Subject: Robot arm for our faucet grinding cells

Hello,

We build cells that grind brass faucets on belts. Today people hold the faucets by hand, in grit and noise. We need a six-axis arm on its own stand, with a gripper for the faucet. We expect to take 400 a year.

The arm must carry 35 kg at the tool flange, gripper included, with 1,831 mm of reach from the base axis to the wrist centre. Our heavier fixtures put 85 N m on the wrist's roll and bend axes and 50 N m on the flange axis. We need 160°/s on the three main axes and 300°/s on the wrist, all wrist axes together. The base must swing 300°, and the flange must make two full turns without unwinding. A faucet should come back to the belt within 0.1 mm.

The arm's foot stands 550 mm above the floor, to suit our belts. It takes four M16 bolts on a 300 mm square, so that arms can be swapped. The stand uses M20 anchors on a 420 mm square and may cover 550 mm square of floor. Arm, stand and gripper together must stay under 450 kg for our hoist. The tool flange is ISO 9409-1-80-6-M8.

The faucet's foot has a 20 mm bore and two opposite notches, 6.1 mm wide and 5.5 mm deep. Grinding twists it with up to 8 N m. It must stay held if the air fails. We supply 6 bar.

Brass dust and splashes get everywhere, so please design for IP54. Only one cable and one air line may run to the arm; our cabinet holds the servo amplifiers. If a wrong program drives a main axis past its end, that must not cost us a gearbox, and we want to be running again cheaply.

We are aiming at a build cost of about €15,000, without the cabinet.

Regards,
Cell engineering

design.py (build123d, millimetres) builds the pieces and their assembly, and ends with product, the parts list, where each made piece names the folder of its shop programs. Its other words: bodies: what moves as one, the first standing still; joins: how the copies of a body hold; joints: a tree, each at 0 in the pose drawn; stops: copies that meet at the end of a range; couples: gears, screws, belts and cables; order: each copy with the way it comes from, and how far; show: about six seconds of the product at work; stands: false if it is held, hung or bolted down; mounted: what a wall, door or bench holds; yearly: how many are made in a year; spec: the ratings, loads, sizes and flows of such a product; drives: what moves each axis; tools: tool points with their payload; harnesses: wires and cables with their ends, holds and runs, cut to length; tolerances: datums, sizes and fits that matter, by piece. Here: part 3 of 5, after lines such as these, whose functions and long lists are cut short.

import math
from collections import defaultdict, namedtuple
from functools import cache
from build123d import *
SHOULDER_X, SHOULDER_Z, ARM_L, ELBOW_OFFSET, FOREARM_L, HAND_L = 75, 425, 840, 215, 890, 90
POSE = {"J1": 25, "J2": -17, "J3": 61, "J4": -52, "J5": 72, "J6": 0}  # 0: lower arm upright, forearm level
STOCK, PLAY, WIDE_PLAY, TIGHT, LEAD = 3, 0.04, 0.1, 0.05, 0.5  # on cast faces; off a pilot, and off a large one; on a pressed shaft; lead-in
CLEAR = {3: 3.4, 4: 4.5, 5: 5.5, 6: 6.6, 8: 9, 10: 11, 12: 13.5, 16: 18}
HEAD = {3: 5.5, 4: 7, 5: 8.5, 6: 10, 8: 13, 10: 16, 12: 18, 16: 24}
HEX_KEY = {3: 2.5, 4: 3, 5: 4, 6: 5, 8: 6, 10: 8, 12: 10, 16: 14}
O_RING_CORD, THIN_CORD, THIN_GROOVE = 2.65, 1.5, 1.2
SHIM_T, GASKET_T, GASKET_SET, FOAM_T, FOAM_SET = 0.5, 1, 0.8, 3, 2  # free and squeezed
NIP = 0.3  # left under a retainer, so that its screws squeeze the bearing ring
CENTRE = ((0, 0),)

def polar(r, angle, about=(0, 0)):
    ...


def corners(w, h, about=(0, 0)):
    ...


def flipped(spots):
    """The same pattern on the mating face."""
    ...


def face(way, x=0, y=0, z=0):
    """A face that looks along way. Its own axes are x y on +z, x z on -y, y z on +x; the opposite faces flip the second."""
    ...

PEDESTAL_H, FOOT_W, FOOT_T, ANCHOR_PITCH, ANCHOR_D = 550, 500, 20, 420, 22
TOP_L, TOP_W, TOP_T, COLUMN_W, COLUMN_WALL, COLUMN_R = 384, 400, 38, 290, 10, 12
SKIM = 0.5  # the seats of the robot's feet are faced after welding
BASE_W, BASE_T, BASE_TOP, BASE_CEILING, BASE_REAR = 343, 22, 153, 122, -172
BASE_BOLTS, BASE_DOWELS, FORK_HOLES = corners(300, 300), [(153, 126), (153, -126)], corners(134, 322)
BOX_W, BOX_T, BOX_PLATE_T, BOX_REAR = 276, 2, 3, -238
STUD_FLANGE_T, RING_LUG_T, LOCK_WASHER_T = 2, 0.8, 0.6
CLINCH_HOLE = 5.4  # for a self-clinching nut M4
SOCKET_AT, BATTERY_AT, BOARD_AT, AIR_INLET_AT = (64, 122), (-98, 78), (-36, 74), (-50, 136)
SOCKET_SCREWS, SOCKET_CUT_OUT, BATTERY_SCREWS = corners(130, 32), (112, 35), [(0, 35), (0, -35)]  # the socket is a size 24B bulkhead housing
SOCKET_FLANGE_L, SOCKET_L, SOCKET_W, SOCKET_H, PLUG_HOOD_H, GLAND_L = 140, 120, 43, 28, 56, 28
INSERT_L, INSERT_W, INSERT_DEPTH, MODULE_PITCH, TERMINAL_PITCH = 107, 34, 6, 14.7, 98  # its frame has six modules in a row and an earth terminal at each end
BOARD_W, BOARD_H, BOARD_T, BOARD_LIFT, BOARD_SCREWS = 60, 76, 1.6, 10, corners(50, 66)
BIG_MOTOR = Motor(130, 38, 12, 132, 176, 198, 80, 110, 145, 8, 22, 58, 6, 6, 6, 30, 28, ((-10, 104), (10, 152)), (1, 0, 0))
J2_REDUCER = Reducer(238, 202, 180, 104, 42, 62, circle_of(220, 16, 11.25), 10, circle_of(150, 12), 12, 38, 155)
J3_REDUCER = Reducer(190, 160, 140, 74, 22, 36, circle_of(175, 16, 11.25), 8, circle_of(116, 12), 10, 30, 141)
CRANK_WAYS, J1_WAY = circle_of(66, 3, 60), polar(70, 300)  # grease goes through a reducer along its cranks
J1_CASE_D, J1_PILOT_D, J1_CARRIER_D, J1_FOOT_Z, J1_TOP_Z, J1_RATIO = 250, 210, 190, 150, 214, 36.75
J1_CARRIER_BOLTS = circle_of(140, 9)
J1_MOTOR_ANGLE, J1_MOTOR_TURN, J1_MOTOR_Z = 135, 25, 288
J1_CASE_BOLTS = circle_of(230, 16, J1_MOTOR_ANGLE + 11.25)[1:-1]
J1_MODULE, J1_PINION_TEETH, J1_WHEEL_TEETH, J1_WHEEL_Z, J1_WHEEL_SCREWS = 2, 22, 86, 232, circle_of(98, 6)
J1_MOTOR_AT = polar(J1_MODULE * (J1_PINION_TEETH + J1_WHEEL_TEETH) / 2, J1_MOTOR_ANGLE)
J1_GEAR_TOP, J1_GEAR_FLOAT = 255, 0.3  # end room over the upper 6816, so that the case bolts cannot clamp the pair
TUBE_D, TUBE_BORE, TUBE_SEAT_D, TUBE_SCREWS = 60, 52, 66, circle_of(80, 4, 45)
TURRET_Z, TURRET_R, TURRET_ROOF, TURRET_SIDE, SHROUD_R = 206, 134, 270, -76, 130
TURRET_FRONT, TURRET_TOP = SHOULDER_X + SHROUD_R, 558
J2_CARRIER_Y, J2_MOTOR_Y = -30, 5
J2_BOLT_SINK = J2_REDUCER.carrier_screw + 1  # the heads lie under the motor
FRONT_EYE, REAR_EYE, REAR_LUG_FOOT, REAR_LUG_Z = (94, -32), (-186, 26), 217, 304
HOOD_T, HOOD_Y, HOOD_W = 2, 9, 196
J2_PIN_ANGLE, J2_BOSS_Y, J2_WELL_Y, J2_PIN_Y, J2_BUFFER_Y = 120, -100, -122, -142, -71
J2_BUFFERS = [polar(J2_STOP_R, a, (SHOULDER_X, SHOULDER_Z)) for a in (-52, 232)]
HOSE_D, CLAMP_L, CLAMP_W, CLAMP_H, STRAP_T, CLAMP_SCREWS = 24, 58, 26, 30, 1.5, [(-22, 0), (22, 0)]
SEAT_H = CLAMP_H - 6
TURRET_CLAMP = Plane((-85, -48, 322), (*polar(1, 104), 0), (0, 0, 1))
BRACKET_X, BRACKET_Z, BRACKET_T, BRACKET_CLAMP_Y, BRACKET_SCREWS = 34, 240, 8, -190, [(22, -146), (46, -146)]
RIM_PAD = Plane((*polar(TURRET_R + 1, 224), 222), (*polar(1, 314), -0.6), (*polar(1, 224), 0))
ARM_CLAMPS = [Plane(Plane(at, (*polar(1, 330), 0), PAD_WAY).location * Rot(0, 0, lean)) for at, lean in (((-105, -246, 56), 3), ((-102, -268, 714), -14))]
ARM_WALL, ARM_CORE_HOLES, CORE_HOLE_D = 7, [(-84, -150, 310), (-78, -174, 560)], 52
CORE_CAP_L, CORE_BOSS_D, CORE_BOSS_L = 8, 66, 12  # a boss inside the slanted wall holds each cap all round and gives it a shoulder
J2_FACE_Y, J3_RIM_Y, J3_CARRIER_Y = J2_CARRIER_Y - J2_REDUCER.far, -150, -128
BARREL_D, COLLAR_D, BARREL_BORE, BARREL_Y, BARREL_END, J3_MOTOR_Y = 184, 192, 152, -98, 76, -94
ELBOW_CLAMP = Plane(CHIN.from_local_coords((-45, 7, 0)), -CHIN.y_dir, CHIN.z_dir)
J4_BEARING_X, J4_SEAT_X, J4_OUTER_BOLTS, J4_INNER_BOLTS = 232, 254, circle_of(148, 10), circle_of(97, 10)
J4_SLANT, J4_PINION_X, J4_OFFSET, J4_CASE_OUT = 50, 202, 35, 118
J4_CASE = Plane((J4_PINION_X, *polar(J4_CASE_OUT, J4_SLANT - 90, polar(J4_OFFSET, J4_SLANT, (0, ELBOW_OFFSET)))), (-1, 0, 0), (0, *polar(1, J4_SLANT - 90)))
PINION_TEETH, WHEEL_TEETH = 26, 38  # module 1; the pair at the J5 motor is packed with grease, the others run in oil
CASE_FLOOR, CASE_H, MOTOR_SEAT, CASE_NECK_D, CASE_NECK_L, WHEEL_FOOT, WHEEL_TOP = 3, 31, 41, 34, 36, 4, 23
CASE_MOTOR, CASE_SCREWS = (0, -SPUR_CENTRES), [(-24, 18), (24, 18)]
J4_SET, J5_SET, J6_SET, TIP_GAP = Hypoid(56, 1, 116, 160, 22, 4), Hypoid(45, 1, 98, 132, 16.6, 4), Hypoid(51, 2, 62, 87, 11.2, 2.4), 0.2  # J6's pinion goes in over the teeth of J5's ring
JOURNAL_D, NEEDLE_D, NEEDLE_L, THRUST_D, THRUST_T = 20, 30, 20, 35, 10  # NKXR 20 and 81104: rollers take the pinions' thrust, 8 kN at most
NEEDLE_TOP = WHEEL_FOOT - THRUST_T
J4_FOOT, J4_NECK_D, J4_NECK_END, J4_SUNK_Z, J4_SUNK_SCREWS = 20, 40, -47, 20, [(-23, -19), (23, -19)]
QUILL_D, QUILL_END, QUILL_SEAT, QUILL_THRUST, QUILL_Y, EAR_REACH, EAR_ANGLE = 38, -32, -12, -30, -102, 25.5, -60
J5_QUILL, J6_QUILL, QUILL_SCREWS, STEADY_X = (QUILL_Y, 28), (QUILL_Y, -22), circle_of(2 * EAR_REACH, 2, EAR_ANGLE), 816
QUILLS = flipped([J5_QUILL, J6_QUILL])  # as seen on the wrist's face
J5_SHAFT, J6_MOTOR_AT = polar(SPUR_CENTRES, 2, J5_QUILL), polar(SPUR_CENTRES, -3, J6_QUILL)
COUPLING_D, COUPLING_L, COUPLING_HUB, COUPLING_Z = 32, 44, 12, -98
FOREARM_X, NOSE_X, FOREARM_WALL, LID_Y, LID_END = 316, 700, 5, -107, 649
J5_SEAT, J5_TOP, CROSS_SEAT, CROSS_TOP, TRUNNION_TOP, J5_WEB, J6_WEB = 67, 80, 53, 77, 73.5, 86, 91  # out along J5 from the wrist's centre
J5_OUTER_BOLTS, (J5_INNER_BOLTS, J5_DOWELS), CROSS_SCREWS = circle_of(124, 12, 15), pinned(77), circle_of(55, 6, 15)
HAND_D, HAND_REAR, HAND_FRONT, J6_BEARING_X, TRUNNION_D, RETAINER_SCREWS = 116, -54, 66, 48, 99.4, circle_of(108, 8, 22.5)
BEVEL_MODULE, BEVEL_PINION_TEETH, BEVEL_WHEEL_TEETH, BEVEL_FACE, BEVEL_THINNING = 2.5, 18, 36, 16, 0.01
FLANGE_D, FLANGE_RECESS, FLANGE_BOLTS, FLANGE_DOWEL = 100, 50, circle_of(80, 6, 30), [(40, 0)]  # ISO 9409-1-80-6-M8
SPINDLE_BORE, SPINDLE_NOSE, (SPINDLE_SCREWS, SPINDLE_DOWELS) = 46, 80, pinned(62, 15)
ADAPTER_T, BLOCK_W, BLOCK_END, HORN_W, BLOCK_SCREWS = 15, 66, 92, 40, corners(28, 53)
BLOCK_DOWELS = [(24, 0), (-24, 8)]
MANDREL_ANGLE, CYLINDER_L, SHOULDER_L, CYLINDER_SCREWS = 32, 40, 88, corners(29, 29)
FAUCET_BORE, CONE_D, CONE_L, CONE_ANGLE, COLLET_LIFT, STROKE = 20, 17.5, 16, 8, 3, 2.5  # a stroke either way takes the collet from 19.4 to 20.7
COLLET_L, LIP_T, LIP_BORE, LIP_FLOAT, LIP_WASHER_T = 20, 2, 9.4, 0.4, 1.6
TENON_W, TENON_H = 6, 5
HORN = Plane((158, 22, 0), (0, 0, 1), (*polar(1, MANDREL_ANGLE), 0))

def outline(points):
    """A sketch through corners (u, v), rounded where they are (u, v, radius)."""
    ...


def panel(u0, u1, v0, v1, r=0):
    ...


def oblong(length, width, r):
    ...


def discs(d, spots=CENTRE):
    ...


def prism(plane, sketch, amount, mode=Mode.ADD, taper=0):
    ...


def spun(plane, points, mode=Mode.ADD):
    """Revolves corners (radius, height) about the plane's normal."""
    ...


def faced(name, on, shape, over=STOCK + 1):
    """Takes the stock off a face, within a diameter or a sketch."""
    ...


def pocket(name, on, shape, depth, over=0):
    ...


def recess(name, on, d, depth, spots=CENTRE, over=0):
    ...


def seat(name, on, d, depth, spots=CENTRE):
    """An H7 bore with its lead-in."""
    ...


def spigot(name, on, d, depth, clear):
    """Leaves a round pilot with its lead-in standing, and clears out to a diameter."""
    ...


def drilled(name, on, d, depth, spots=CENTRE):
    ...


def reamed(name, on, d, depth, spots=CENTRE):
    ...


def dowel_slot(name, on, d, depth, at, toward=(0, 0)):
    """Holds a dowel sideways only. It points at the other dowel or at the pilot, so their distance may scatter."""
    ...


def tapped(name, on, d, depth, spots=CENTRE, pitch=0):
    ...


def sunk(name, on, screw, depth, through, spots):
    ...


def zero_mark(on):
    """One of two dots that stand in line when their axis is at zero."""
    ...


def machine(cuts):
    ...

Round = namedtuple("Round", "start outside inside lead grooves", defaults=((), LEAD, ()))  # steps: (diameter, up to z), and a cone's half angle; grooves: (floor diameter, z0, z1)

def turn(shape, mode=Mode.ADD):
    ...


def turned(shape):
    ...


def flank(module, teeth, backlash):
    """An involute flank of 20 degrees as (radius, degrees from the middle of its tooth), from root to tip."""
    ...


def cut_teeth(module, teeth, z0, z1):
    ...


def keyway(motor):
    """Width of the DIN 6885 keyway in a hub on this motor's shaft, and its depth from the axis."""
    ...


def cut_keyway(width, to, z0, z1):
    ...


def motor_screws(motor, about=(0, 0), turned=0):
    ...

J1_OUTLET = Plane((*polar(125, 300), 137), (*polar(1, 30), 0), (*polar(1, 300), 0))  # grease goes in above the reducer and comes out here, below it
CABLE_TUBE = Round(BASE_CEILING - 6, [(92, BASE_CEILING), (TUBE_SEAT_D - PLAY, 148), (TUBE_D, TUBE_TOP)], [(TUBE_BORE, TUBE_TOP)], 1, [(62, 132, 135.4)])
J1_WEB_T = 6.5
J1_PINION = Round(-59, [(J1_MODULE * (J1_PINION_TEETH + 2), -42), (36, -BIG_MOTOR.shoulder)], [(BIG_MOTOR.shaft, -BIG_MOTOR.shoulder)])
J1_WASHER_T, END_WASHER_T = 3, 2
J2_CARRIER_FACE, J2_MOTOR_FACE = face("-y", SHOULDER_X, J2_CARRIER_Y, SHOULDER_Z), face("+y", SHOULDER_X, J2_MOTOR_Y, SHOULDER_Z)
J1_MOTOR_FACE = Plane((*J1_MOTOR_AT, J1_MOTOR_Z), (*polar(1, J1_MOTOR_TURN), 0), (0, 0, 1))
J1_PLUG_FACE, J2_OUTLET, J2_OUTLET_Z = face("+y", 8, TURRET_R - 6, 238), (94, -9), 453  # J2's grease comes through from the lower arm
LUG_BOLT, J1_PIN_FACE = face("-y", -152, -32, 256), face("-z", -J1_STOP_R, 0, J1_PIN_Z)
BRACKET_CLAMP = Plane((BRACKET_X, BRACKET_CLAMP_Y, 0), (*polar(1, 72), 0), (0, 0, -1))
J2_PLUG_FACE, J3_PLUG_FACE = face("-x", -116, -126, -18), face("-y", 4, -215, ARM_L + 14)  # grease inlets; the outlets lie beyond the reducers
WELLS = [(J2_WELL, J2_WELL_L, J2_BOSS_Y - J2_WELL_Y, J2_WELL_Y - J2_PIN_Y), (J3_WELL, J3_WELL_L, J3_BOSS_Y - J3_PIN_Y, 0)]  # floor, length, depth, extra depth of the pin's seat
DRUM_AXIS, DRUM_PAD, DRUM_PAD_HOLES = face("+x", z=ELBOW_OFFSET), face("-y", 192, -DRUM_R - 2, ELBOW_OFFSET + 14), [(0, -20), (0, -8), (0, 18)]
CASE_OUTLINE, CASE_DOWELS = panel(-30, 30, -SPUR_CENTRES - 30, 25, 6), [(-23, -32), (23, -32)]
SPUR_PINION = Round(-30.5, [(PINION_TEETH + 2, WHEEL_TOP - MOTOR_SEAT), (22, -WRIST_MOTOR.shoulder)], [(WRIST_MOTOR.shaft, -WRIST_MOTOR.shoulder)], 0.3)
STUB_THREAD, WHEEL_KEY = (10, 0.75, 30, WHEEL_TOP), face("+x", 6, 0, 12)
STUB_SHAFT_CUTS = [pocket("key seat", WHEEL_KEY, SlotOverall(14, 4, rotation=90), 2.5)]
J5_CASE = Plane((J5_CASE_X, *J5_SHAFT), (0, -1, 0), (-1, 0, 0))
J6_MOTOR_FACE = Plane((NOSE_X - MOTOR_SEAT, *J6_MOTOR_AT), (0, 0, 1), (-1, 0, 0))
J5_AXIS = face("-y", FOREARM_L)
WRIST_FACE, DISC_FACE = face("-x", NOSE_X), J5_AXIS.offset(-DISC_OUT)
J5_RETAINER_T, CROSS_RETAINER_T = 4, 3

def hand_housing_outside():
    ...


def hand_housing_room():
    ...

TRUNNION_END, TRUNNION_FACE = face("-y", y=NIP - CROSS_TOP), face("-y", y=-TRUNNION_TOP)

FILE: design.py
HAND_HOUSING_CUTS = [
    faced("retainer face", face("+x", HAND_FRONT), HAND_D + 2),
    seat("J6 bearing", face("+x", HAND_FRONT), 100, HAND_FRONT - J6_BEARING_X),
    recess("bevel wheel way", face("+x", J6_BEARING_X), 94, 15),
    tapped("retainer screws", face("+x", HAND_FRONT), 4, 12, RETAINER_SCREWS),
    faced("rear face", face("-x", HAND_REAR), 100),
    seat("rear seal", face("-x", HAND_REAR), 70, 8),
    faced("trunnion end", TRUNNION_END, 100),
    spigot("retainer boss", TRUNNION_END, 63, CROSS_TOP - NIP - TRUNNION_TOP, 100),
    spigot("bearing pilot", TRUNNION_FACE, 90, TRUNNION_TOP - J5_SEAT, 108),
    spigot("wear sleeve seat", face("-y", y=-J5_SEAT), TRUNNION_D + TIGHT, 8.5, 108),
    seat("cross shaft bearings", TRUNNION_END, 47, CROSS_TOP - NIP - CROSS_SEAT),
    recess("pinion way", face("-y", y=-CROSS_SEAT), 42, 5),
    tapped("cross shaft retainer screws", TRUNNION_END, 4, 10, CROSS_SCREWS),
    tapped("J5 ring bolts", TRUNNION_FACE, 6, 16, J5_INNER_BOLTS),
    reamed("J5 ring dowels", TRUNNION_FACE, 6, 8, J5_DOWELS)]
HAND_MARK = [zero_mark(face("+z", 0, -53, 53))]


def make_hand_housing():
    with BuildPart() as part:
        add(hand_housing_outside())
        add(hand_housing_room(), mode=Mode.SUBTRACT)
        machine(HAND_HOUSING_CUTS + HAND_MARK)
    return part.part


BEVEL_BACK, SPINDLE_THREAD, SPINDLE_KEY = 37, (70, 1.5, 37, 46), face("+x", 28, 0, 28.5)
TAIL_D, TAIL_SHOULDER = 54.4, HAND_REAR + 9.5  # seat of the wear sleeve that the rear lip runs on
J6_SPINDLE = Round(HAND_REAR + 1, [(TAIL_D + TIGHT, TAIL_SHOULDER), (55, 16), (56 + TIGHT, BEVEL_BACK), (70, J6_BEARING_X), (70.02, J6_BEARING_X + 13), (75 - PLAY, SPINDLE_NOSE)], [(SPINDLE_BORE, SPINDLE_NOSE)], LEAD, [(67.6, 46, 49)])
J6_SPINDLE_CUTS = [tapped("flange screws", face("+z", z=SPINDLE_NOSE), 5, 11, SPINDLE_SCREWS), reamed("flange dowels", face("+z", z=SPINDLE_NOSE), 6, 8, SPINDLE_DOWELS),
                   pocket("key seat", SPINDLE_KEY, SlotOverall(14, 4, rotation=90), 2.5, 1)]


def make_j6_spindle():
    with BuildPart() as part:
        turn(J6_SPINDLE)
        machine(J6_SPINDLE_CUTS)
    return part.part


J6_RETAINER = Round(J6_BEARING_X + 13 - HAND_FRONT - NIP, [(100 - PLAY, 0), (HAND_D, 5), (98, 10)], [(90, 7), (78, 10)], 0.3, [(100 - 2 * THIN_GROOVE, -3.5, -1.5)])
J6_RETAINER_CUTS = [drilled("screws", face("+z", z=5), CLEAR[4], 5.5, RETAINER_SCREWS), zero_mark(face("+z", 0, 54, 5))]


def make_j6_retainer():
    with BuildPart() as part:
        turn(J6_RETAINER)
        machine(J6_RETAINER_CUTS)
    return part.part


TOOL_FLANGE = Round(SPINDLE_NOSE - 3, [(FLANGE_D, HAND_L)], [(75, SPINDLE_NOSE), (SPINDLE_BORE, HAND_L - 6), (FLANGE_RECESS, HAND_L)])
TOOL_FLANGE_CUTS = [*sunk("spindle screws", face("+z", z=HAND_L), 5, 5.5, 10.5, SPINDLE_SCREWS), tapped("tool bolts", face("+z", z=HAND_L), 8, 15.5, FLANGE_BOLTS),
                    reamed("tool dowel", face("+z", z=HAND_L), 8, 8, FLANGE_DOWEL), reamed("spindle dowels", face("+z", z=HAND_L), 6, 10.5, SPINDLE_DOWELS)]
FLANGE_MARK = [zero_mark(face("+y", 0, FLANGE_D / 2, SPINDLE_NOSE + 1))]


def make_tool_flange():
    with BuildPart() as part:
        turn(TOOL_FLANGE)
        machine(TOOL_FLANGE_CUTS + FLANGE_MARK)
    return part.part


# ================================================================ gripper
GRIPPER_ADAPTER = Round(-5, [(FLANGE_RECESS - PLAY, 0), (FLANGE_D - 2, ADAPTER_T)], [(24, ADAPTER_T)])
GRIPPER_ADAPTER_CUTS = [*sunk("tool bolts", face("+z", z=ADAPTER_T), 8, 8.5, ADAPTER_T + 0.5, FLANGE_BOLTS), tapped("body screws", face("+z", z=ADAPTER_T), 6, ADAPTER_T + 2, BLOCK_SCREWS),
                        dowel_slot("tool dowel", face("-z"), 8, 9, FLANGE_DOWEL[0]), reamed("body dowels", face("+z", z=ADAPTER_T), 6, 8, BLOCK_DOWELS)]


def make_gripper_adapter():
    with BuildPart() as part:
        turn(GRIPPER_ADAPTER)
        machine(GRIPPER_ADAPTER_CUTS)
    return part.part


HORN_CORNERS = [tuple(HORN.from_local_coords((0, v, 0)))[:2] for v in (HORN_W / 2, -HORN_W / 2)]
GRIPPER_OUTLINE = outline([(ADAPTER_T, -BLOCK_W / 2), (BLOCK_END, -BLOCK_W / 2), *HORN_CORNERS, (138, BLOCK_W / 2, 12), (ADAPTER_T, BLOCK_W / 2)])
BLOCK_FOOT, VALVE_FACE, VALVE_SCREWS = face("-x", ADAPTER_T), face("+y", 104, BLOCK_W / 2), [(-18, 9), (18, -9)]
VALVE_INLET, VALVE_OUTLET, CYLINDER_PORT = face("-x", -42, 0, 22), face("+z", -4, 0, 32), face("-y", 0, -HORN_W / 2, 4.5)
CYLINDER_OUTLINE, CYLINDER_PILOT, ROD_END = panel(-HORN_W / 2, HORN_W / 2, -HORN_W / 2, HORN_W / 2, 4), 20, 21
GRIPPER_BODY_CUTS = [*(pocket("cheek", face(way, z=z), panel(BLOCK_END, 186, -58, 58, 11), (BLOCK_W - HORN_W) / 2) for way, z in (("+z", BLOCK_W / 2), ("-z", -BLOCK_W / 2))),
                     drilled("adapter screws", BLOCK_FOOT, CLEAR[6], BLOCK_END - ADAPTER_T, BLOCK_SCREWS), reamed("adapter dowels", BLOCK_FOOT, 6, 9, flipped(BLOCK_DOWELS)),
                     tapped("block thread", face("-z", 66, 4, -BLOCK_W / 2), 6, 10), tapped("horn thread", face("-z", 128, 18, -HORN_W / 2), 6, 10),
                     tapped("valve screws", VALVE_FACE, 4, 10, VALVE_SCREWS), seat("cylinder pilot", HORN, CYLINDER_PILOT, 2.5), tapped("cylinder screws", HORN, 4, 11, CYLINDER_SCREWS)]


def make_gripper_body():
    with BuildPart() as part:
        prism(Plane.XY.offset(-BLOCK_W / 2), GRIPPER_OUTLINE, BLOCK_W)
        machine(GRIPPER_BODY_CUTS)
    return part.part


# The cylinder's springs pull the nose against the collet. That rides up the cone, bites in the faucet's bore and draws the faucet onto the shoulder,
# where two tenons enter the notches of its foot and take the grinding torque. With air, the washer behind the collet's lip pushes the collet off the cone
CONE_Z = SHOULDER_L + TENON_H
MANDREL = Round(0, [(55, 6), (26, CONE_Z), (CONE_D, CONE_Z + CONE_L, CONE_ANGLE)], [(14, ROD_END + 4), (9, CONE_Z + CONE_L)], 0.3)
MANDREL_CUTS = [seat("cylinder pilot", face("-z"), CYLINDER_PILOT, 2.5), drilled("screws", face("-z"), CLEAR[4], 6.5, CYLINDER_SCREWS)]

NOSE_Z, NOSE_GRIP, NOSE_NECK = CONE_Z + COLLET_LIFT + COLLET_L, 3, LIP_T + LIP_FLOAT
LIP_WASHER_Z = NOSE_Z - NOSE_NECK - LIP_WASHER_T
MANDREL_NOSE = Round(-NOSE_NECK, [(LIP_BORE - 0.8, 0), (19, NOSE_GRIP), (19, 8, 30)], [(CLEAR[6], NOSE_GRIP), (HEAD[6] + 0.5, 8)], 0.15)


def cone_radius(z):
    """At a height over the cone's foot."""
    return CONE_D / 2 - z * math.tan(math.radians(CONE_ANGLE))


def tenons():
    with BuildSketch() as sketch:
        Circle(CONE_D / 2 + 0.25)
        Rectangle(28, TENON_W)
        fillet(sketch.vertices().filter_by(lambda v: abs(v.X) < CONE_D / 2 and abs(v.Y) > 1), 2.6)
    return sketch.sketch


def make_mandrel():
    with BuildPart() as part:
        turn(MANDREL)
        prism(Plane.XY, CYLINDER_OUTLINE, NOSE_Z, Mode.INTERSECT)
        prism(Plane.XY.offset(SHOULDER_L), CYLINDER_OUTLINE - tenons(), TENON_H, Mode.SUBTRACT)
        machine(MANDREL_CUTS)
    return part.part


def make_mandrel_nose():
    return turned(MANDREL_NOSE)


# ================================================================ bought parts
def make_ring(bore, outside, width, lead=0.3):
    with BuildPart() as part:
        turn(Round(0, [(outside, width)], [(bore, width)] if bore else (), lead))
    return part.part


def hex_socket(across, top, depth):
    with BuildSketch() as sketch:
        RegularPolygon(across / 2, 6, major_radius=False)
    prism(face("-z", z=top), sketch.sketch, depth, Mode.SUBTRACT)


def make_screw(d, length):
    r, head = d / 2, HEAD[d] / 2
    with BuildPart() as part:
        spun(Plane.XY, [(0, -length), (r - 0.5, -length), (r, 0.5 - length), (r, 0), (head, 0), (head, 0.9 * d), (0.9 * head, d), (0, d)])
        hex_socket(HEX_KEY[d], d, 0.55 * d)
    return part.part


def make_countersunk_screw(d, length):
    with BuildPart() as part:
        spun(Plane.XY, [(0, -length), (d / 2 - 0.5, -length), (d / 2, 0.5 - length), (d / 2, -0.62 * d), (1.12 * d, 0), (0, 0)])
        hex_socket(2.5, 0, 1.8)
    return part.part


def make_nut(d, across, height):
    with BuildPart() as part:
        with BuildSketch():
            RegularPolygon(across / 2, 6, major_radius=False)
            Circle(d / 2, mode=Mode.SUBTRACT)
        extrude(amount=height)
    return part.part


def make_locking_nut():
    with BuildPart() as part:
        add(make_nut(4, 7, 5))
        spun(Plane.XY, [(0, 0), (3.5, 0), (4.1, 0.45), (4.1, 2.75), (3.5, 3.2), (3.3, 3.2), (2.8, 5), (0, 5)], Mode.INTERSECT)
    return part.part


def make_pinion_nut():
    with BuildPart() as part:
        turn(Round(0, [(18, 5)], [(10, 5)], 0.3))
        with PolarLocations(9, 4):
            Box(3, 3, 12, mode=Mode.SUBTRACT)
    return part.part


def make_lock_nut():
    with BuildPart() as part:
        turn(Round(0, [(86, 8), (80, 10)], [(SPINDLE_THREAD[0], 10)]))
        with PolarLocations(43, 4):
            Box(5, 7, 30, mode=Mode.SUBTRACT)
    return part.part


def make_plug():
    with BuildPart() as part:
        turn(Round(-7, [(10, 0), (14, 3)]))
        hex_socket(5, 3, 5)
    return part.part


def make_earth_stud():
    return turned(Round(0, [(12, STUD_FLANGE_T), (5, 12)], lead=0.3))


def make_clinch_nut():
    return turned(Round(-0.9, [(CLINCH_HOLE, 0), (7.9, 2)], [(4, 2)], 0))


def make_eyebolt():
    with BuildPart() as part:
        turn(Round(-17, [(10, 0), (25, 7)]))
        with Locations((0, 0, 22)):
            Torus(17.5, 5, rotation=(90, 0, 0))
    return part.part


def make_key(width, length):
    with BuildPart() as part:
        with BuildSketch():
            SlotOverall(length, width, rotation=90)
        extrude(amount=width)
    return part.part


def make_lip_seal(shaft, outside, width):
    r, rim = shaft / 2, outside / 2
    with BuildPart() as part:
        spun(Plane.XY, [(r + 0.6, 0), (rim, 0), (rim, width), (rim - 1.5, width), (rim - 1.5, 1.8), (r + 2.2, 1.8), (r + 2.2, width - 1), (r + 0.8, width - 1), (r, width - 2), (r, width - 3)])
    return part.part


def make_o_ring(groove, bore):
    """At its free size; groove and bore squeeze it by a quarter."""
    with BuildPart() as part:
        Torus((groove + bore) / 4, O_RING_CORD / 2)
    return part.part


def make_thin_o_ring(inside):
    with BuildPart() as part:
        Torus((inside + THIN_CORD) / 2, THIN_CORD / 2)
    return part.part


def make_circlip():
    with BuildPart() as part:
        prism(Plane.XY, discs(33.7) - discs(27.4, [(0.5, 0)]) + discs(5, [(13, 4.5), (13, -4.5)]) - panel(0, 20, -2.2, 2.2) - discs(2.5, [(13, 4.5), (13, -4.5)]), 1.2)
    return part.part


SHAFT_WASHER_T = 2.75


def make_thrust_race(sleeve):
    """The housing washer and rollers of a thrust bearing, with the needle sleeve that it may stand on."""
    top = THRUST_T - SHAFT_WASHER_T
    return turned(Round(-sleeve, [(NEEDLE_D, 0)] * bool(sleeve) + [(THRUST_D, top)], [(JOURNAL_D + PLAY, top)], 0.3))


def make_shaft_washer():
    return turned(Round(THRUST_T - SHAFT_WASHER_T, [(THRUST_D, THRUST_T)], [(JOURNAL_D, THRUST_T)], 0.3))


def make_core_cap():
    with BuildPart() as part:
        turn(Round(-CORE_CAP_L, [(CORE_HOLE_D + 0.08, 0)]))  # its rubber coat stands 0.3 over
        prism(Plane.XY.offset(-CORE_CAP_L), discs(CORE_HOLE_D - 5), 6, Mode.SUBTRACT)
    return part.part


def make_tie_mount():
    with BuildPart() as part:
        prism(Plane.XY, panel(-11, 11, -8, 8, 2) - discs(CLEAR[5]), 10)
        prism(Plane.XY.offset(2), discs(9.5), 8, Mode.SUBTRACT)
        prism(face("-y", y=8), panel(-4, 4, 7, 8.6), 16, Mode.SUBTRACT)
    return part.part


def make_edge_guard():
    with BuildPart() as part:
        prism(face("+x", -20), panel(-1.5, HOOD_T + 1.5, -2, 6, 1.2) - panel(0, HOOD_T, 0, 8), 40)
    return part.part


def make_grommet(hole, bundle):
    """It is slit, and goes round the laid harness; the slit closes in the hole."""
    return turned(Round(-7, [(hole + 1.6, 0), (hole + 4, 3)], [(hole - 8, -1), (bundle, 3)], 1))


def motor_shell(motor, z0, z1):
    """A length of the frame, with the sockets that stand on it."""
    half, wide = motor.side / 2, motor.socket_w
    prism(Plane.XY.offset(z0), outline([(a * u, b * v) for a, b in corners(2, 2) for u, v in [(half, half - motor.corner), (half - motor.corner, half)][::int(a * b)]]), z1 - z0)
    for x, z in motor.socket_z:
        if z0 < z < z1:
            prism(face("+y", x, half - 1, z), panel(-wide / 2, wide / 2, -wide / 2, wide / 2, 2), motor.socket + 1)


def make_stator(motor, threaded=False):
    half = motor.side / 2
    with BuildPart() as part:
        prism(Plane.XY, panel(-half, half, -half, half, 8) - discs(motor.screw if threaded else CLEAR[motor.screw], motor_screws(motor)), motor.flange)
        turn(Round(1 - motor.shoulder, [(motor.pilot - PLAY, 1)], lead=0.3))
        motor_shell(motor, motor.flange, motor.stack)
        turn(Round(-motor.shoulder, [(motor.shaft + 3.1, 20), (0.55 * motor.side + 1, motor.stack - 10), (motor.shaft + 3.1, motor.stack)], lead=0), mode=Mode.SUBTRACT)
    return part.part


def make_rotor(motor):
    with BuildPart() as part:
        turn(Round(-motor.reach, [(motor.shaft, -motor.shoulder), (motor.shaft + 3, 20.1), (0.55 * motor.side, motor.stack - 10.1), (motor.shaft + 3, motor.stack + 6),
                                  (0.6 * motor.side, motor.stack + 10), (motor.shaft + 3, motor.brake + 6)], lead=0.3))
        prism(face("+x", motor.shaft / 2 - 3, 0, -(motor.reach + motor.shoulder) / 2), panel(-motor.key / 2, motor.key / 2, -motor.reach / 3, motor.reach / 3, 2), motor.key / 2 + 2.5)
        prism(Plane.XY.offset(-motor.reach), discs(motor.end_screw), 18, Mode.SUBTRACT)
    return part.part


def make_brake(motor):
    with BuildPart() as part:
        motor_shell(motor, motor.stack, motor.brake)
        turn(Round(motor.stack, [(motor.shaft + 4, motor.stack + 5.8), (0.6 * motor.side + 2, motor.stack + 10.2), (motor.shaft + 4, motor.brake)], lead=0), mode=Mode.SUBTRACT)
    return part.part


def make_encoder(motor):
    with BuildPart() as part:
        if motor.socket_z[0][1] > motor.brake:
            motor_shell(motor, motor.brake, motor.length)
        else:
            spun(Plane.XY, [(0, motor.brake), (motor.cap / 2, motor.brake), (motor.cap / 2 - 2, motor.length, 6), (0, motor.length)])
        prism(Plane.XY.offset(motor.brake), discs(motor.shaft + 5), 8, Mode.SUBTRACT)
    return part.part


def make_reducer_case(unit):
    with BuildPart() as part:
        turn(Round(-unit.length, [(unit.carrier + 8, -unit.far - 16), (unit.pilot - WIDE_PLAY, -unit.far), (unit.flange, -unit.near), (unit.pilot, -5)], [(24, 14 - unit.length), (unit.carrier + PLAY, -5)], 1, [(unit.pilot - 4, -unit.far - 9.7, -unit.far - 6.3)]))
        prism(Plane.XY.offset(-unit.far), discs(CLEAR[unit.case_screw], unit.case_bolts), unit.far - unit.near, Mode.SUBTRACT)
        prism(face("-z"), discs(10, CRANK_WAYS), unit.length, Mode.SUBTRACT)
    return part.part


def make_reducer_carrier(unit):
    with BuildPart() as part:
        turn(Round(15 - unit.length, [(unit.carrier - WIDE_PLAY, 0)], [(unit.sleeve + 2, 0)]))
        prism(face("-z"), discs(unit.carrier_screw, unit.carrier_bolts), 20, Mode.SUBTRACT)
        prism(face("-z"), discs(10, CRANK_WAYS), unit.length, Mode.SUBTRACT)
    return part.part


J2_INPUT_L, J3_INPUT_L = 133, 102


def make_input_gear(unit, motor, length):
    with BuildPart() as part:
        turn(Round(-length, [(22.5, 12 - length), (17, -motor.reach - 8), (unit.sleeve, -motor.shoulder - 0.5)], [(CLEAR[6], -motor.reach), (motor.shaft, -motor.shoulder - 0.5)]))
        cut_teeth(1.5, 13, -length, 12 - length)
        cut_keyway(*keyway(motor), -motor.reach, 0)
    return part.part


def make_j1_reducer_case():
    with BuildPart() as part:
        turn(Round(BASE_TOP + 2, [(J1_CASE_D, TURRET_Z), (J1_PILOT_D - WIDE_PLAY, J1_TOP_Z)], [(J1_CARRIER_D + PLAY, J1_TOP_Z)], 1, [(J1_PILOT_D - 4, 208.3, 211.7)]))
        prism(Plane.XY.offset(BASE_TOP), discs(CLEAR[10], J1_CASE_BOLTS), TURRET_Z - BASE_TOP, Mode.SUBTRACT)
        prism(Plane.XY.offset(BASE_TOP), discs(17, J1_CASE_BOLTS), TURRET_Z - 30 - BASE_TOP, Mode.SUBTRACT)
    return part.part


def make_j1_reducer_carrier():
    with BuildPart() as part:
        turn(Round(J1_FOOT_Z, [(J1_CARRIER_D - WIDE_PLAY, J1_TOP_Z)], [(71, 203), (94, 204), (100, J1_TOP_Z)]))
        prism(Plane.XY.offset(J1_FOOT_Z), discs(12, J1_CARRIER_BOLTS), 22, Mode.SUBTRACT)
        prism(Plane.XY.offset(J1_FOOT_Z), discs(8, [J1_WAY]), J1_TOP_Z - J1_FOOT_Z, Mode.SUBTRACT)
    return part.part


def make_j1_centre_gear():
    with BuildPart() as part:
        turn(Round(204, [(80.02, J1_TOP_Z), (84, 215), (90, 223), (110, J1_WHEEL_Z), (86 - PLAY, 245), (80.02, J1_GEAR_TOP)], [(TUBE_D + 3, J1_GEAR_TOP)]))
        cut_teeth(1.5, 58, 215, 223)
        prism(Plane.XY.offset(223), discs(5, J1_WHEEL_SCREWS), 9, Mode.SUBTRACT)
    return part.part


def make_bolted_ring(bore, outside, width, bolts, sunk_heads=False):
    """One ring of a crossed-roller bearing with mounting holes."""
    with BuildPart() as part:
        add(make_ring(bore, outside, width))
        prism(Plane.XY, discs(CLEAR[5], bolts), width, Mode.SUBTRACT)
        if sunk_heads:
            prism(Plane.XY, discs(9.5, bolts), 5.4, Mode.SUBTRACT)
    return part.part


def hypoid_teeth(on, gears):
    """The slanted gaps in a ring gear's face."""
    with BuildSketch() as gaps:
        with PolarLocations((gears.inner + gears.outer) / 4, gears.teeth):
            Rectangle(0.75 * (gears.outer - gears.inner), gears.inner / gears.teeth, rotation=30)
    prism(on.offset(-gears.depth), gaps.sketch, gears.depth, Mode.SUBTRACT)


def make_j4_ring_gear():
    tips = J4_PINION_X + J4_SET.root / 2 + TIP_GAP
    with BuildPart() as part:
        turn(Round(tips, [(J4_SET.outer, J4_BEARING_X - 2), (112, J4_BEARING_X - SHIM_T), (80 - PLAY, J4_BEARING_X + 6)], [(J4_SET.inner, J4_BEARING_X - 8), (62, J4_BEARING_X + 6)]))
        prism(Plane.XY.offset(tips), discs(CLEAR[5], J4_INNER_BOLTS), 30, Mode.SUBTRACT)
        hypoid_teeth(face("-z", z=tips), J4_SET)
    return part.part


def make_j5_ring_gear():
    tips, web = -QUILL_Y - J5_SET.root / 2 - TIP_GAP, face("+z", z=J5_WEB)
    with BuildPart() as part:
        turn(Round(TRUNNION_TOP + 1, [(90 - PLAY, J5_TOP + SHIM_T), (101, J5_TOP + J5_RETAINER_T + 0.5), (J5_SET.outer, tips)], [(64, J5_WEB), (J5_SET.inner - 6, J5_WEB + 2), (J5_SET.inner, tips)], 0.3))
        machine([*sunk("screws", web, 6, 6.5, 12, J5_INNER_BOLTS), reamed("dowel", web, 6, 12, J5_DOWELS[:1]), dowel_slot("second dowel", web, 6, 12, J5_DOWELS[1], J5_DOWELS[0])])
        hypoid_teeth(face("+z", z=tips), J5_SET)
    return part.part


def spline():
    """ISO 14, 6 x 18 x 22."""
    with BuildSketch() as sketch:
        with PolarLocations(9, 6):
            Rectangle(6, 5)
        Circle(9)
        Circle(11, mode=Mode.INTERSECT)
    return sketch.sketch


def make_j6_ring_gear():
    tips = -QUILL_Y - J6_SET.root / 2 - TIP_GAP
    with BuildPart() as part:
        turn(Round(CROSS_TOP + SHIM_T, [(32, J5_WEB + 1), (J6_SET.outer, tips)], [(16, J6_WEB), (J6_SET.inner, tips)], 0.3))
        prism(Plane.XY, spline(), tips, Mode.SUBTRACT)
        hypoid_teeth(face("+z", z=tips), J6_SET)
    return part.part


def pinion_shaft(collar, steps):
    """A journal for its bearings, keyed and threaded for the spur wheel; steps: (diameter, length) from its thrust collar on."""
    ends = [collar - sum(length for _, length in steps[:k]) for k in range(len(steps) + 1)]
    with BuildPart() as part:
        turn(Round(ends[-1], [*[(d, z) for (d, _), z in zip(steps, ends)][::-1], (JOURNAL_D, WHEEL_FOOT - 0.5), (12, WHEEL_TOP - 1), (10, 30)], lead=0.3))
        machine(STUB_SHAFT_CUTS)
    return part.part


def make_j4_hypoid_pinion():
    return pinion_shaft(J4_NECK_END - THRUST_T, [(28, 4), (J4_SET.root, 31)])


def make_j5_hypoid_pinion():
    return pinion_shaft(QUILL_THRUST - THRUST_T, [(32, 4), (20, 53), (25, 24), (J5_SET.root, 28)])


def make_j6_hypoid_pinion():
    return pinion_shaft(QUILL_THRUST - THRUST_T, [(32, 4), (20, 53), (25, 24), (J6_SET.root + 2 * J6_SET.depth, 28), (J6_SET.root, 19)])


def bevel_teeth(teeth, mate, phase):
    """Adds the teeth of a bevel gear whose apex is the origin."""
    cone, length = math.atan2(teeth, mate), BEVEL_MODULE * math.hypot(teeth, mate) / 2
    virtual, way = teeth / math.cos(cone), Vector(math.sin(cone), 0, math.cos(cone))
    side = [polar(r, a, (-BEVEL_MODULE * virtual / 2, 0)) for r, a in flank(BEVEL_MODULE, virtual, BEVEL_THINNING)]
    side.insert(0, (side[0][0] - 0.8, side[0][1]))
    sections = [Plane(way * at, (way.Z, 0, -way.X), way) * outline([(u * at / length, v * at / length) for u, v in flipped(side) + side[::-1]]) for at in (length - BEVEL_FACE + 0.2, length - 0.2)]
    tooth = loft(sections, ruled=True, mode=Mode.PRIVATE)
    add([Rot(0, 0, 360 * (k + phase) / teeth) * tooth for k in range(teeth)])


def make_bevel_wheel():
    with BuildPart() as part:
        spun(Plane.XY, [(28, 17.4), (29.8, 17.4), (43.5, 25.4), (41, 31), (36, 31), (36, BEVEL_BACK - SHIM_T), (28, BEVEL_BACK - SHIM_T)])
        bevel_teeth(BEVEL_WHEEL_TEETH, BEVEL_PINION_TEETH, 0)
        cut_keyway(4, 29.8, 21, BEVEL_BACK)
    return part.part


def make_bevel_pinion():
    with BuildPart() as part:
        spun(Plane.XY, [(0, 31.7), (13.3, 31.7), (19.6, 46.4), (16, 48), (16, CROSS_SEAT - SHIM_T), (12.5, CROSS_SEAT - SHIM_T), (12.5, CROSS_TOP + 0.2), (0, CROSS_TOP + 0.2)])
        bevel_teeth(BEVEL_PINION_TEETH, BEVEL_WHEEL_TEETH, 0.5)
        prism(Plane.XY.offset(CROSS_TOP), spline(), J6_WEB - 0.5 - CROSS_TOP)
        prism(face("-z", z=J6_WEB), discs(6), 16, Mode.SUBTRACT)
    return part.part


COUPLING_SCREWS, COUPLING_GRIP = corners(20, COUPLING_L - COUPLING_HUB, (0, COUPLING_L / 2)), 4


def make_coupling():
    with BuildPart() as part:
        turn(Round(0, [(COUPLING_D, COUPLING_L)], [(12, COUPLING_HUB + 2), (23, COUPLING_L - COUPLING_HUB - 2), (12, COUPLING_L)], LEAD, [(25, z, z + 2) for z in (16, 21, 26)]))
        for z in (0, COUPLING_L - COUPLING_HUB):
            prism(Plane.XY.offset(z), panel(-0.4, 20, -20, 20), COUPLING_HUB, Mode.SUBTRACT)
        prism(face("+x", -16), discs(4, COUPLING_SCREWS), 16, Mode.SUBTRACT)
    return part.part


def make_coupling_cap():
    with BuildPart() as part:
        turn(Round(0.2, [(COUPLING_D, COUPLING_HUB - 0.2)], [(12, COUPLING_HUB - 0.2)]))
        split(bisect_by=face("+x", 0.4))
        prism(face("+x"), discs(CLEAR[4], COUPLING_SCREWS), 16, Mode.SUBTRACT)
        prism(face("+x", COUPLING_GRIP), discs(7.5, COUPLING_SCREWS), 12, Mode.SUBTRACT)
    return part.part


def make_socket():
    with BuildPart() as part:
        prism(Plane.XY, oblong(SOCKET_FLANGE_L, SOCKET_W, 5) - discs(CLEAR[4], SOCKET_SCREWS), 4)
        prism(Plane.XY, oblong(SOCKET_L, SOCKET_W - 1, 5), SOCKET_H)
        prism(face("-z"), oblong(INSERT_L, INSERT_W, 3), INSERT_DEPTH)
    return part.part


def make_plug_hood():
    with BuildPart() as part:
        prism(Plane.XY, oblong(SOCKET_L, SOCKET_W, 5), PLUG_HOOD_H, taper=3)
        turn(Round(PLUG_HOOD_H - 1, [(32, PLUG_HOOD_H + 8), (28, PLUG_HOOD_H + 16), (31, PLUG_HOOD_H + GLAND_L)], lead=1))
        for y in (-24, 21):
            prism(face("+y", y=y), discs(7, [(-24, -8), (24, -8)]), 3)
    return part.part


def make_battery_case():
    with BuildPart() as part:
        prism(face("-z"), panel(-28, 28, -28, 28, 9), 56)
        prism(Plane.XY, panel(-31, 31, -41, 41, 10) - discs(CLEAR[4], BATTERY_SCREWS), 4)
        prism(Plane.XY, panel(-29, 29, -29, 29, 9), 7)
    return part.part


def make_air_inlet():
    with BuildPart() as part:
        turn(Round(-16, [(12, 0), (17, 6), (14, 22)], [(4, 22)]))
    return part.part


def make_air_union():
    with BuildPart() as part:
        turn(Round(-24, [(12, 0), (16, 5), (13, 12)], [(4, 12)]))
    return part.part


PISTON_D, PISTON_T, PISTONS = 30, 4, (6, 18)  # two in tandem


def make_cylinder():
    """Its disc springs, ahead of the front piston, and the air way through its rod are left out."""
    with BuildPart() as part:
        prism(Plane.XY, CYLINDER_OUTLINE - discs(CLEAR[4], CYLINDER_SCREWS), CYLINDER_L)
        turn(Round(-2, [(CYLINDER_PILOT - PLAY, CYLINDER_L + 2)], lead=0.3))
        spun(face("+y", 0, HORN_W / 2, 28), [(0, 0), (7, 0), (7, 5, 2), (0, 5)])  # breather of the spring chamber
        rear, front = PISTONS
        turn(Round(rear - STROKE - 1, [(PISTON_D, rear + PISTON_T + STROKE), (12.1, front - STROKE), (PISTON_D, CYLINDER_L - 3), (12.1, CYLINDER_L + 2)], lead=0), mode=Mode.SUBTRACT)
        prism(CYLINDER_PORT, discs(2.5), -HORN_W / 2, Mode.SUBTRACT)
    return part.part


def make_piston():
    with BuildPart() as part:
        rear, front = PISTONS
        turn(Round(rear, [(PISTON_D - 0.1, rear + PISTON_T), (12, front), (PISTON_D - 0.1, front + PISTON_T), (12, CYLINDER_L + ROD_END)]))
        prism(face("-z", z=CYLINDER_L + ROD_END), discs(6), 14, Mode.SUBTRACT)
    return part.part


def make_collet():
    """As it stands in a bore of the nominal size."""
    r, wide, narrow = FAUCET_BORE / 2, cone_radius(COLLET_LIFT), cone_radius(CONE_L)
    with BuildPart() as part:
        spun(Plane.XY, [(wide, 0), (r, 0), (r, COLLET_L - 1.5), (r - 0.8, COLLET_L), (LIP_BORE / 2, COLLET_L), (LIP_BORE / 2, COLLET_L - LIP_T), (narrow, COLLET_L - LIP_T),
                        (narrow, CONE_L - COLLET_LIFT)])
        for z, start in ((-2, 0), (2, 45)):
            with Locations((0, 0, COLLET_L / 2 + z)), PolarLocations(r, 4, start):
                Box(12, 0.8, COLLET_L, mode=Mode.SUBTRACT)
    return part.part


def make_exhaust_valve():
    with BuildPart() as part:
        prism(Plane.XY, panel(-28, 28, -16, 16, 4) - discs(CLEAR[4], VALVE_SCREWS), VALVE_OUTLET.origin.Z)
        prism(VALVE_INLET, discs(13), -14)
        prism(VALVE_INLET, discs(4), -38, Mode.SUBTRACT)
        prism(VALVE_OUTLET, discs(5), -13, Mode.SUBTRACT)
    return part.part


def make_faucet():
    half, deep = (TENON_W + WIDE_PLAY) / 2, TENON_H + 0.5
    with BuildPart() as part:
        loft([face("+y", 0, y, z) * discs(d) for y, z, d in ((-90, 25, 21), (-50, 26, 21), (-10, 28, 25), (20, 36, 25), (55, 54, 19), (84, 70, 11))])
        spun(Plane.XY, [(0, 0), (14.5, 0), (17, 43, 8), (0, 43)])
        turn(Round(0, [(FAUCET_BORE + 1, deep), (FAUCET_BORE, 40)], lead=0), Mode.SUBTRACT)
        prism(face("+x", -13.2), outline([(half + 1, 0), (half, 1), (half, deep), (-half, deep), (-half, 1), (-half - 1, 0)]), 26.4, Mode.SUBTRACT)  # notches that key it on its base ring
    return part.part


# ================================================================ where everything goes, in the order of assembly
BASE = Pos(0, 0, PEDESTAL_H)
TURRET = BASE * Rot(0, 0, POSE["J1"])
ARM = TURRET * Pos(SHOULDER_X, 0, SHOULDER_Z) * Rot(0, POSE["J2"], 0)
ELBOW = ARM * Pos(0, 0, ARM_L) * Rot(0, POSE["J3"], 0)
FOREARM = ELBOW * Pos(0, 0, ELBOW_OFFSET) * Rot(POSE["J4"], 0, 0)
HAND = FOREARM * Pos(FOREARM_L, 0, 0) * Rot(0, POSE["J5"], 0)
SPINDLE = HAND * Rot(POSE["J6"], 0, 0)
TOOL = SPINDLE * Pos(HAND_L, 0, 0)
OVER = Rot(180, 0, 0)
PLACES, BODIES, JOINS = defaultdict(list), defaultdict(list, base=[]), []


def on(link, plane, out=0):
    return link * plane.location * Pos(0, 0, out)


def up(place, z):
    return place * Pos(0, 0, z)


def point(place, *at):
    return [round(v, 4) for v in (place * Pos(*(at or (0, 0, 0)))).position]


def way(place, *along):
    return [round(v, 7) for v in ((place * Pos(*(along or (0, 0, 1)))).position - place.position).normalized()]


def fit(piece, body, *places, join=None):
    """Copies of a piece on a body; join: (the copy that holds them, how)."""
    names = [f"{piece}-{len(PLACES[piece]) + k + 1}" for k in range(len(places))]
    PLACES[piece] += places
    BODIES[body] += names
    JOINS.extend([name, *join] for name in names if join)
    return names


def put(names, place, travel):
    """A step that comes down the place's z axis, or up it if the travel is negative."""
    return {"put": names, "from": way(place, 0, 0, travel), "travel": abs(travel)}


def add_on(piece, body, place, travel, join=None, spots=CENTRE):
    return put(fit(piece, body, *(place * Pos(*s) for s in spots), join=join), place, travel)


def screws(d, length, body, place, spots=CENTRE, travel=0):
    return add_on(f"Screw M{d}x{length}", body, place, travel or length + 10, spots=spots)


def bench(name, place, travel, *steps):
    return [{"group": name, "steps": [{"put": steps[0]["put"]} if "put" in steps[0] else steps[0], *steps[1:]]}, put(["@" + name], place, travel)]


def bearing(size, place, travel, housing, shaft):
    """Both rings; housing and shaft: (body, the copy that the ring is pressed on)."""
    return put([name for ring, (body, copy) in (("outer", housing), ("inner", shaft)) for name in fit(f"Bearing {size} {ring}", body, place, join=copy and (copy, "press"))], place, travel)


def seal(size, body, place, travel, housing):
    return add_on(f"Lip seal {size}", body, place, travel, (housing, "press"))


def face_ring(d, body, place, travel):
    return add_on(f"Thin O ring {d}", body, up(place, -THIN_GROOVE / 2), travel)


def spur_pinion(body, motor_face):
    end = up(motor_face, SPUR_PINION.start) * OVER
    return [add_on("Spur pinion", body, motor_face, -60), add_on("End washer", body, end, 40), screws(5, 12, body, up(end, END_WASHER_T), travel=40)]


def spur_wheel(body, place):
    return [path(add_on("Key", body, on(place, WHEEL_KEY, -2.5), 8), place, (8, 0, 0), (0, 0, 40)), add_on("Spur wheel", body, place, 40), add_on("Pinion nut", body, up(place, WHEEL_TOP), 20)]


def in_mesh(frame, wheel, pinion):
    """Places for a wheel and its pinion on a frame, turned so that a tooth of the wheel points into a gap."""
    angle = math.degrees(math.atan2(pinion[1] - wheel[1], pinion[0] - wheel[0]))
    return frame * Pos(*wheel) * Rot(0, 0, angle), frame * Pos(*pinion, MOTOR_SEAT) * Rot(0, 0, angle + 180 / PINION_TEETH)


def case_lid(body, case, place):
    return [add_on("Dowel 4x12", body, up(place, CASE_H - 6), 20, (f"{case}-1", "press"), CASE_DOWELS), add_on(f"{case} lid", body, place, 20)]


def case_motor(axis, kind, spec, body, place, screw):
    pinion, seat_at = in_mesh(place, (0, 0), CASE_MOTOR)[1], place * Pos(*CASE_MOTOR, MOTOR_SEAT)
    return [*bench(f"{axis} motor", place, 45, turned_motor(kind, body, f"{axis} rotor", seat_at, pinion), face_ring(spec.pilot, body, seat_at, -40), *spur_pinion(f"{axis} rotor", pinion)),
            screws(spec.screw, screw, body, up(seat_at, spec.flange), motor_screws(spec), 170)]


def turned_motor(kind, body, rotor, place, rotor_place):
    return put([name for part in ("stator", "brake", "encoder") for name in fit(f"{kind} motor {part}", body, place)] + fit(f"{kind} motor rotor", rotor, rotor_place), place, 60)


def quill_unit(axis, wheel, number):
    """A pinion between two thrust bearings, which the nut of its spur wheel preloads, and steadied behind its head."""
    body, shaft, place = f"{axis} pinion", f"{axis} hypoid pinion", NOSE * Pos(*QUILLS[number - 1])
    return [add_on("Needle bearing", "forearm", up(place, NOSE_X - STEADY_X), 130, ("Wrist body-1", "press")), add_on("Quill shim", "forearm", up(place, QUILL_SEAT - SHIM_T), 50),
            *bench(f"{axis} quill", NOSE, 190, add_on("Quill", "forearm", place, 1),
                   bearing("NKXR20", up(place, NEEDLE_TOP), 30, ("forearm", f"Quill-{number}"), (body, None)),
                   bearing("81104", up(place, QUILL_THRUST) * OVER, 20, ("forearm", None), (body, None)), add_on(shaft, body, wheel, -90)),
            screws(6, 20, "forearm", up(place, NEEDLE_TOP), QUILL_SCREWS, 50)]


def crash_pin(body, casting, place):
    return add_on("Crash pin", body, place, 90, (casting, "press"))


def buffer(body, casting, place, spots):
    pins = add_on("Stop dog", body, place, 50, (casting, "press"), spots)
    return [pins, *(add_on("Buffer", body, place * Pos(*at), 30, (pin, "press")) for pin, at in zip(pins["put"], spots))]


def tie_mount(body, place):
    return [add_on("Tie mount", body, place, 60), screws(5, 8, body, up(place, 2), travel=60)]


def strap(body, place):
    return [add_on("Clamp strap", body, place, 20), *singly(screws(6, 35, body, up(place, SEAT_H + STRAP_T), CLAMP_SCREWS, 36))]


def solid_reducer(axis, unit, case_at, carrier_body, carrier_at):
    return [*bench(f"{axis} reducer", case_at, 80, put(fit(f"{axis} reducer case", "arm", case_at) + fit(f"{axis} reducer carrier", carrier_body, carrier_at), case_at, 1),
                   add_on(f"O ring {unit.pilot}", "arm", up(case_at, -unit.far - 8), -50)),
            screws(unit.case_screw, unit.far - unit.near + (15 if unit.case_screw == 10 else 11), "arm", up(case_at, -unit.near), unit.case_bolts, 80)]


def shoulder_motor(axis, kind, spec, body, place, length, screw, travel):
    return [*bench(f"{axis} motor", place, travel, turned_motor(kind, body, f"{axis} rotor", place, place), add_on(f"{axis} input gear", f"{axis} rotor", place, -70),
                   screws(6, screw, f"{axis} rotor", up(place, -length) * OVER)),
            screws(spec.screw, 25, body, up(place, spec.flange), motor_screws(spec), 230)]


def singly(step):
    return [{**step, "put": [name]} for name in step["put"]]


def path(step, link, *moves):
    """A step that comes by several moves, given in a link's frame from its place outward."""
    return {"put": step["put"], "path": [[b - a for a, b in zip(point(link), point(link, *move))] for move in moves]}


J1_MOTOR = on(TURRET, J1_MOTOR_FACE)
J1_ROTOR = TURRET * Pos(*J1_MOTOR_AT, J1_MOTOR_Z) * Rot(0, 0, J1_MOTOR_ANGLE + 180 / J1_PINION_TEETH)
J1_GEAR = TURRET * Rot(0, 0, J1_MOTOR_ANGLE)
J2_MOTOR = on(TURRET, J2_MOTOR_FACE) * Rot(0, 0, 180)
J3_MOTOR, J3_FLANGE = on(ELBOW, face("+y", y=J3_MOTOR_Y)) * Rot(0, 0, -90), on(ELBOW, face("+y", y=J3_CARRIER_Y))
J4_DRIVE, J5_DRIVE, J6_MOTOR = on(ELBOW, J4_CASE, J4_FOOT), on(FOREARM, J5_CASE), on(FOREARM, J6_MOTOR_FACE)
J4_MOTOR, J5_MOTOR = (drive * Pos(*CASE_MOTOR, MOTOR_SEAT) for drive in (J4_DRIVE, J5_DRIVE))
J4_WHEEL, STUB_WHEEL = (in_mesh(drive, (0, 0), CASE_MOTOR)[0] for drive in (J4_DRIVE, J5_DRIVE))
DRUM, ROLL, NOSE = on(ELBOW, DRUM_AXIS), on(FOREARM, face("+x")), on(FOREARM, WRIST_FACE)
J5_WHEEL, J5_DRIVE_SHAFT = in_mesh(NOSE, *flipped([J5_QUILL, J5_SHAFT]))
J6_WHEEL, J6_ROTOR = in_mesh(NOSE, *flipped([J6_QUILL, J6_MOTOR_AT]))
DISC, TILT, BORE, TWIST, FLANGE = on(FOREARM, J5_AXIS), on(HAND, face("-y")), on(HAND, face("+x")), on(SPINDLE, face("+x")), on(TOOL, face("+x"))

GRIP, SHANK, VALVE = on(TOOL, HORN), on(TOOL, HORN, CYLINDER_L), on(TOOL, VALVE_FACE)
SOCKET, BATTERY, AIR_INLET = (on(BASE, face("-x", BOX_REAR, *at)) for at in (SOCKET_AT, BATTERY_AT, AIR_INLET_AT))
BOARD = on(BASE, face("+x", BOX_REAR + BOARD_LIFT, *BOARD_AT))
HOSE_BRACKET = up(TURRET, BRACKET_Z - BRACKET_T)
CLAMPS = [("turret", on(TURRET, TURRET_CLAMP)), ("turret", on(HOSE_BRACKET, BRACKET_CLAMP)), *(("arm", on(ARM, pad)) for pad in ARM_CLAMPS), ("elbow", on(ELBOW, ELBOW_CLAMP))]

ORDER = [
    {"put": fit("Pedestal foot", "base", Pos())},
    add_on("Pedestal column", "base", Pos(0, 0, FOOT_T), 20, ("Pedestal foot-1", "weld")),  # MAG fillet welds
    add_on("Pedestal top", "base", up(BASE, SKIM - TOP_T), 20, ("Pedestal column-1", "weld")),
    add_on("Dowel 10x30", "base", up(BASE, -16), 30, ("Pedestal top-1", "press"), BASE_DOWELS),
    *bench("J1", BASE, 60,
           add_on("Turret", "turret", TURRET, 1),
           seal("60x75x8", "turret", up(TURRET, 264) * OVER, 100, "Turret-1"),
           crash_pin("turret", "Turret-1", on(TURRET, J1_PIN_FACE)),
           *tie_mount("turret", on(TURRET, RIM_PAD)),
           add_on("Hose bracket", "turret", HOSE_BRACKET, -70), screws(6, 16, "turret", HOSE_BRACKET * OVER, flipped(BRACKET_SCREWS), 70),
           *bench("J1 reducer", BASE, -110,
                  put(fit("J1 reducer case", "turret", TURRET) + fit("J1 reducer carrier", "base", BASE), BASE, 1),
                  add_on(f"O ring {J1_PILOT_D}", "turret", up(TURRET, 210), 20),
                  *bench("centre gear", BASE, 30,  # both inner rings are pressed on while the gear stands on the anvil
                         add_on("J1 centre gear", "J1 gear", J1_GEAR, 1),
                         bearing("6816", up(BASE, 204), -20, ("base", "J1 reducer carrier-1"), ("J1 gear", "J1 centre gear-1")),
                         add_on("J1 wheel", "J1 gear", up(J1_GEAR, J1_WHEEL_Z), 40), screws(5, 14, "J1 gear", up(J1_GEAR, J1_WHEEL_Z + J1_WEB_T), J1_WHEEL_SCREWS, 40),
                         bearing("6816", up(BASE, 245), 20, ("turret", "Turret-1"), ("J1 gear", "J1 centre gear-1")))),
           screws(10, 45, "turret", up(TURRET, TURRET_Z - 30) * OVER, flipped(J1_CASE_BOLTS), 80),
           *bench("base", BASE, -40, add_on("Base", "base", BASE, 1), face_ring(80, "base", up(BASE, J1_FOOT_Z), 20), face_ring(8, "base", BASE * Pos(*J1_WAY, J1_FOOT_Z), 20)),
           screws(12, 45, "base", up(BASE, BASE_CEILING) * OVER, J1_CARRIER_BOLTS, 180),
           *bench("cable tube", BASE, -290, add_on("Cable tube", "base", BASE, 1), add_on("Tube liner", "base", BASE, 170, ("Cable tube-1", "press")),
                  add_on(f"O ring {TUBE_SEAT_D}", "base", up(BASE, 133.7), 150)),
           screws(5, 16, "base", up(BASE, CABLE_TUBE.start) * OVER, TUBE_SCREWS, 150)),
    *singly(add_on("Washer M16", "base", up(BASE, BASE_T), 60, spots=BASE_BOLTS)), *singly(screws(16, 45, "base", up(BASE, BASE_T + 3), BASE_BOLTS, 80)),
    *bench("J1 motor", J1_MOTOR, 300, turned_motor("Main", "turret", "J1 rotor", J1_MOTOR, J1_ROTOR), face_ring(BIG_MOTOR.pilot, "turret", J1_MOTOR, -70), add_on("J1 pinion", "J1 rotor", J1_ROTOR, -70),
           add_on("J1 end washer", "J1 rotor", up(J1_ROTOR, J1_PINION.start) * OVER, 20), screws(6, 16, "J1 rotor", up(J1_ROTOR, J1_PINION.start - J1_WASHER_T) * OVER)),
    screws(8, 25, "turret", up(J1_MOTOR, BIG_MOTOR.flange), motor_screws(BIG_MOTOR), 230),
    add_on("Plug", "turret", on(TURRET, J1_PLUG_FACE), 40), add_on("Plug", "base", on(BASE, J1_OUTLET), 40), add_on("Plug", "turret", TURRET * Pos(*J2_OUTLET, TURRET_TOP), 40),
    screws(8, 16, "turret", on(TURRET, LUG_BOLT)),
    *buffer("turret", "Turret-1", on(TURRET, face("-y", y=J2_BUFFER_Y)), J2_BUFFERS),
    add_on("Eyebolt", "turret", TURRET * Pos(*FRONT_EYE, TURRET_TOP) * Rot(0, 0, 60), 30), add_on("Eyebolt", "turret", TURRET * Pos(*REAR_EYE, REAR_LUG_Z) * Rot(0, 0, -65), 30),
    seal("38x55x8", "turret", on(TURRET, J2_CARRIER_FACE, -THIN_GROOVE - 8), 140, "Turret-1"), face_ring(80, "turret", on(TURRET, J2_CARRIER_FACE), 140),
    *bench("lower arm", on(ARM, face("-y")), 200,
           add_on("Lower arm", "arm", ARM, 1),
           *(add_on("Core cap", "arm", on(ARM, face("+y", *at)), 40, ("Lower arm-1", "press")) for at in ARM_CORE_HOLES),
           *solid_reducer("J2", J2_REDUCER, on(ARM, face("+y", y=J2_CARRIER_Y)), "turret", on(TURRET, J2_CARRIER_FACE) * OVER),
           *solid_reducer("J3", J3_REDUCER, on(ARM, face("+y", 0, J3_CARRIER_Y, ARM_L)), "elbow", J3_FLANGE),
           *(crash_pin("arm", "Lower arm-1", on(ARM, floor, -sunk_by)) for floor, *_, sunk_by in WELLS),
           add_on("Plug", "arm", on(ARM, J2_PLUG_FACE), 40), add_on("Plug", "arm", on(ARM, J3_PLUG_FACE), 60)),
    screws(J2_REDUCER.carrier_screw, 40, "turret", up(J2_MOTOR, -J2_BOLT_SINK), J2_REDUCER.carrier_bolts),
    *shoulder_motor("J2", "Main", BIG_MOTOR, "turret", J2_MOTOR, J2_INPUT_L, 90, 300),
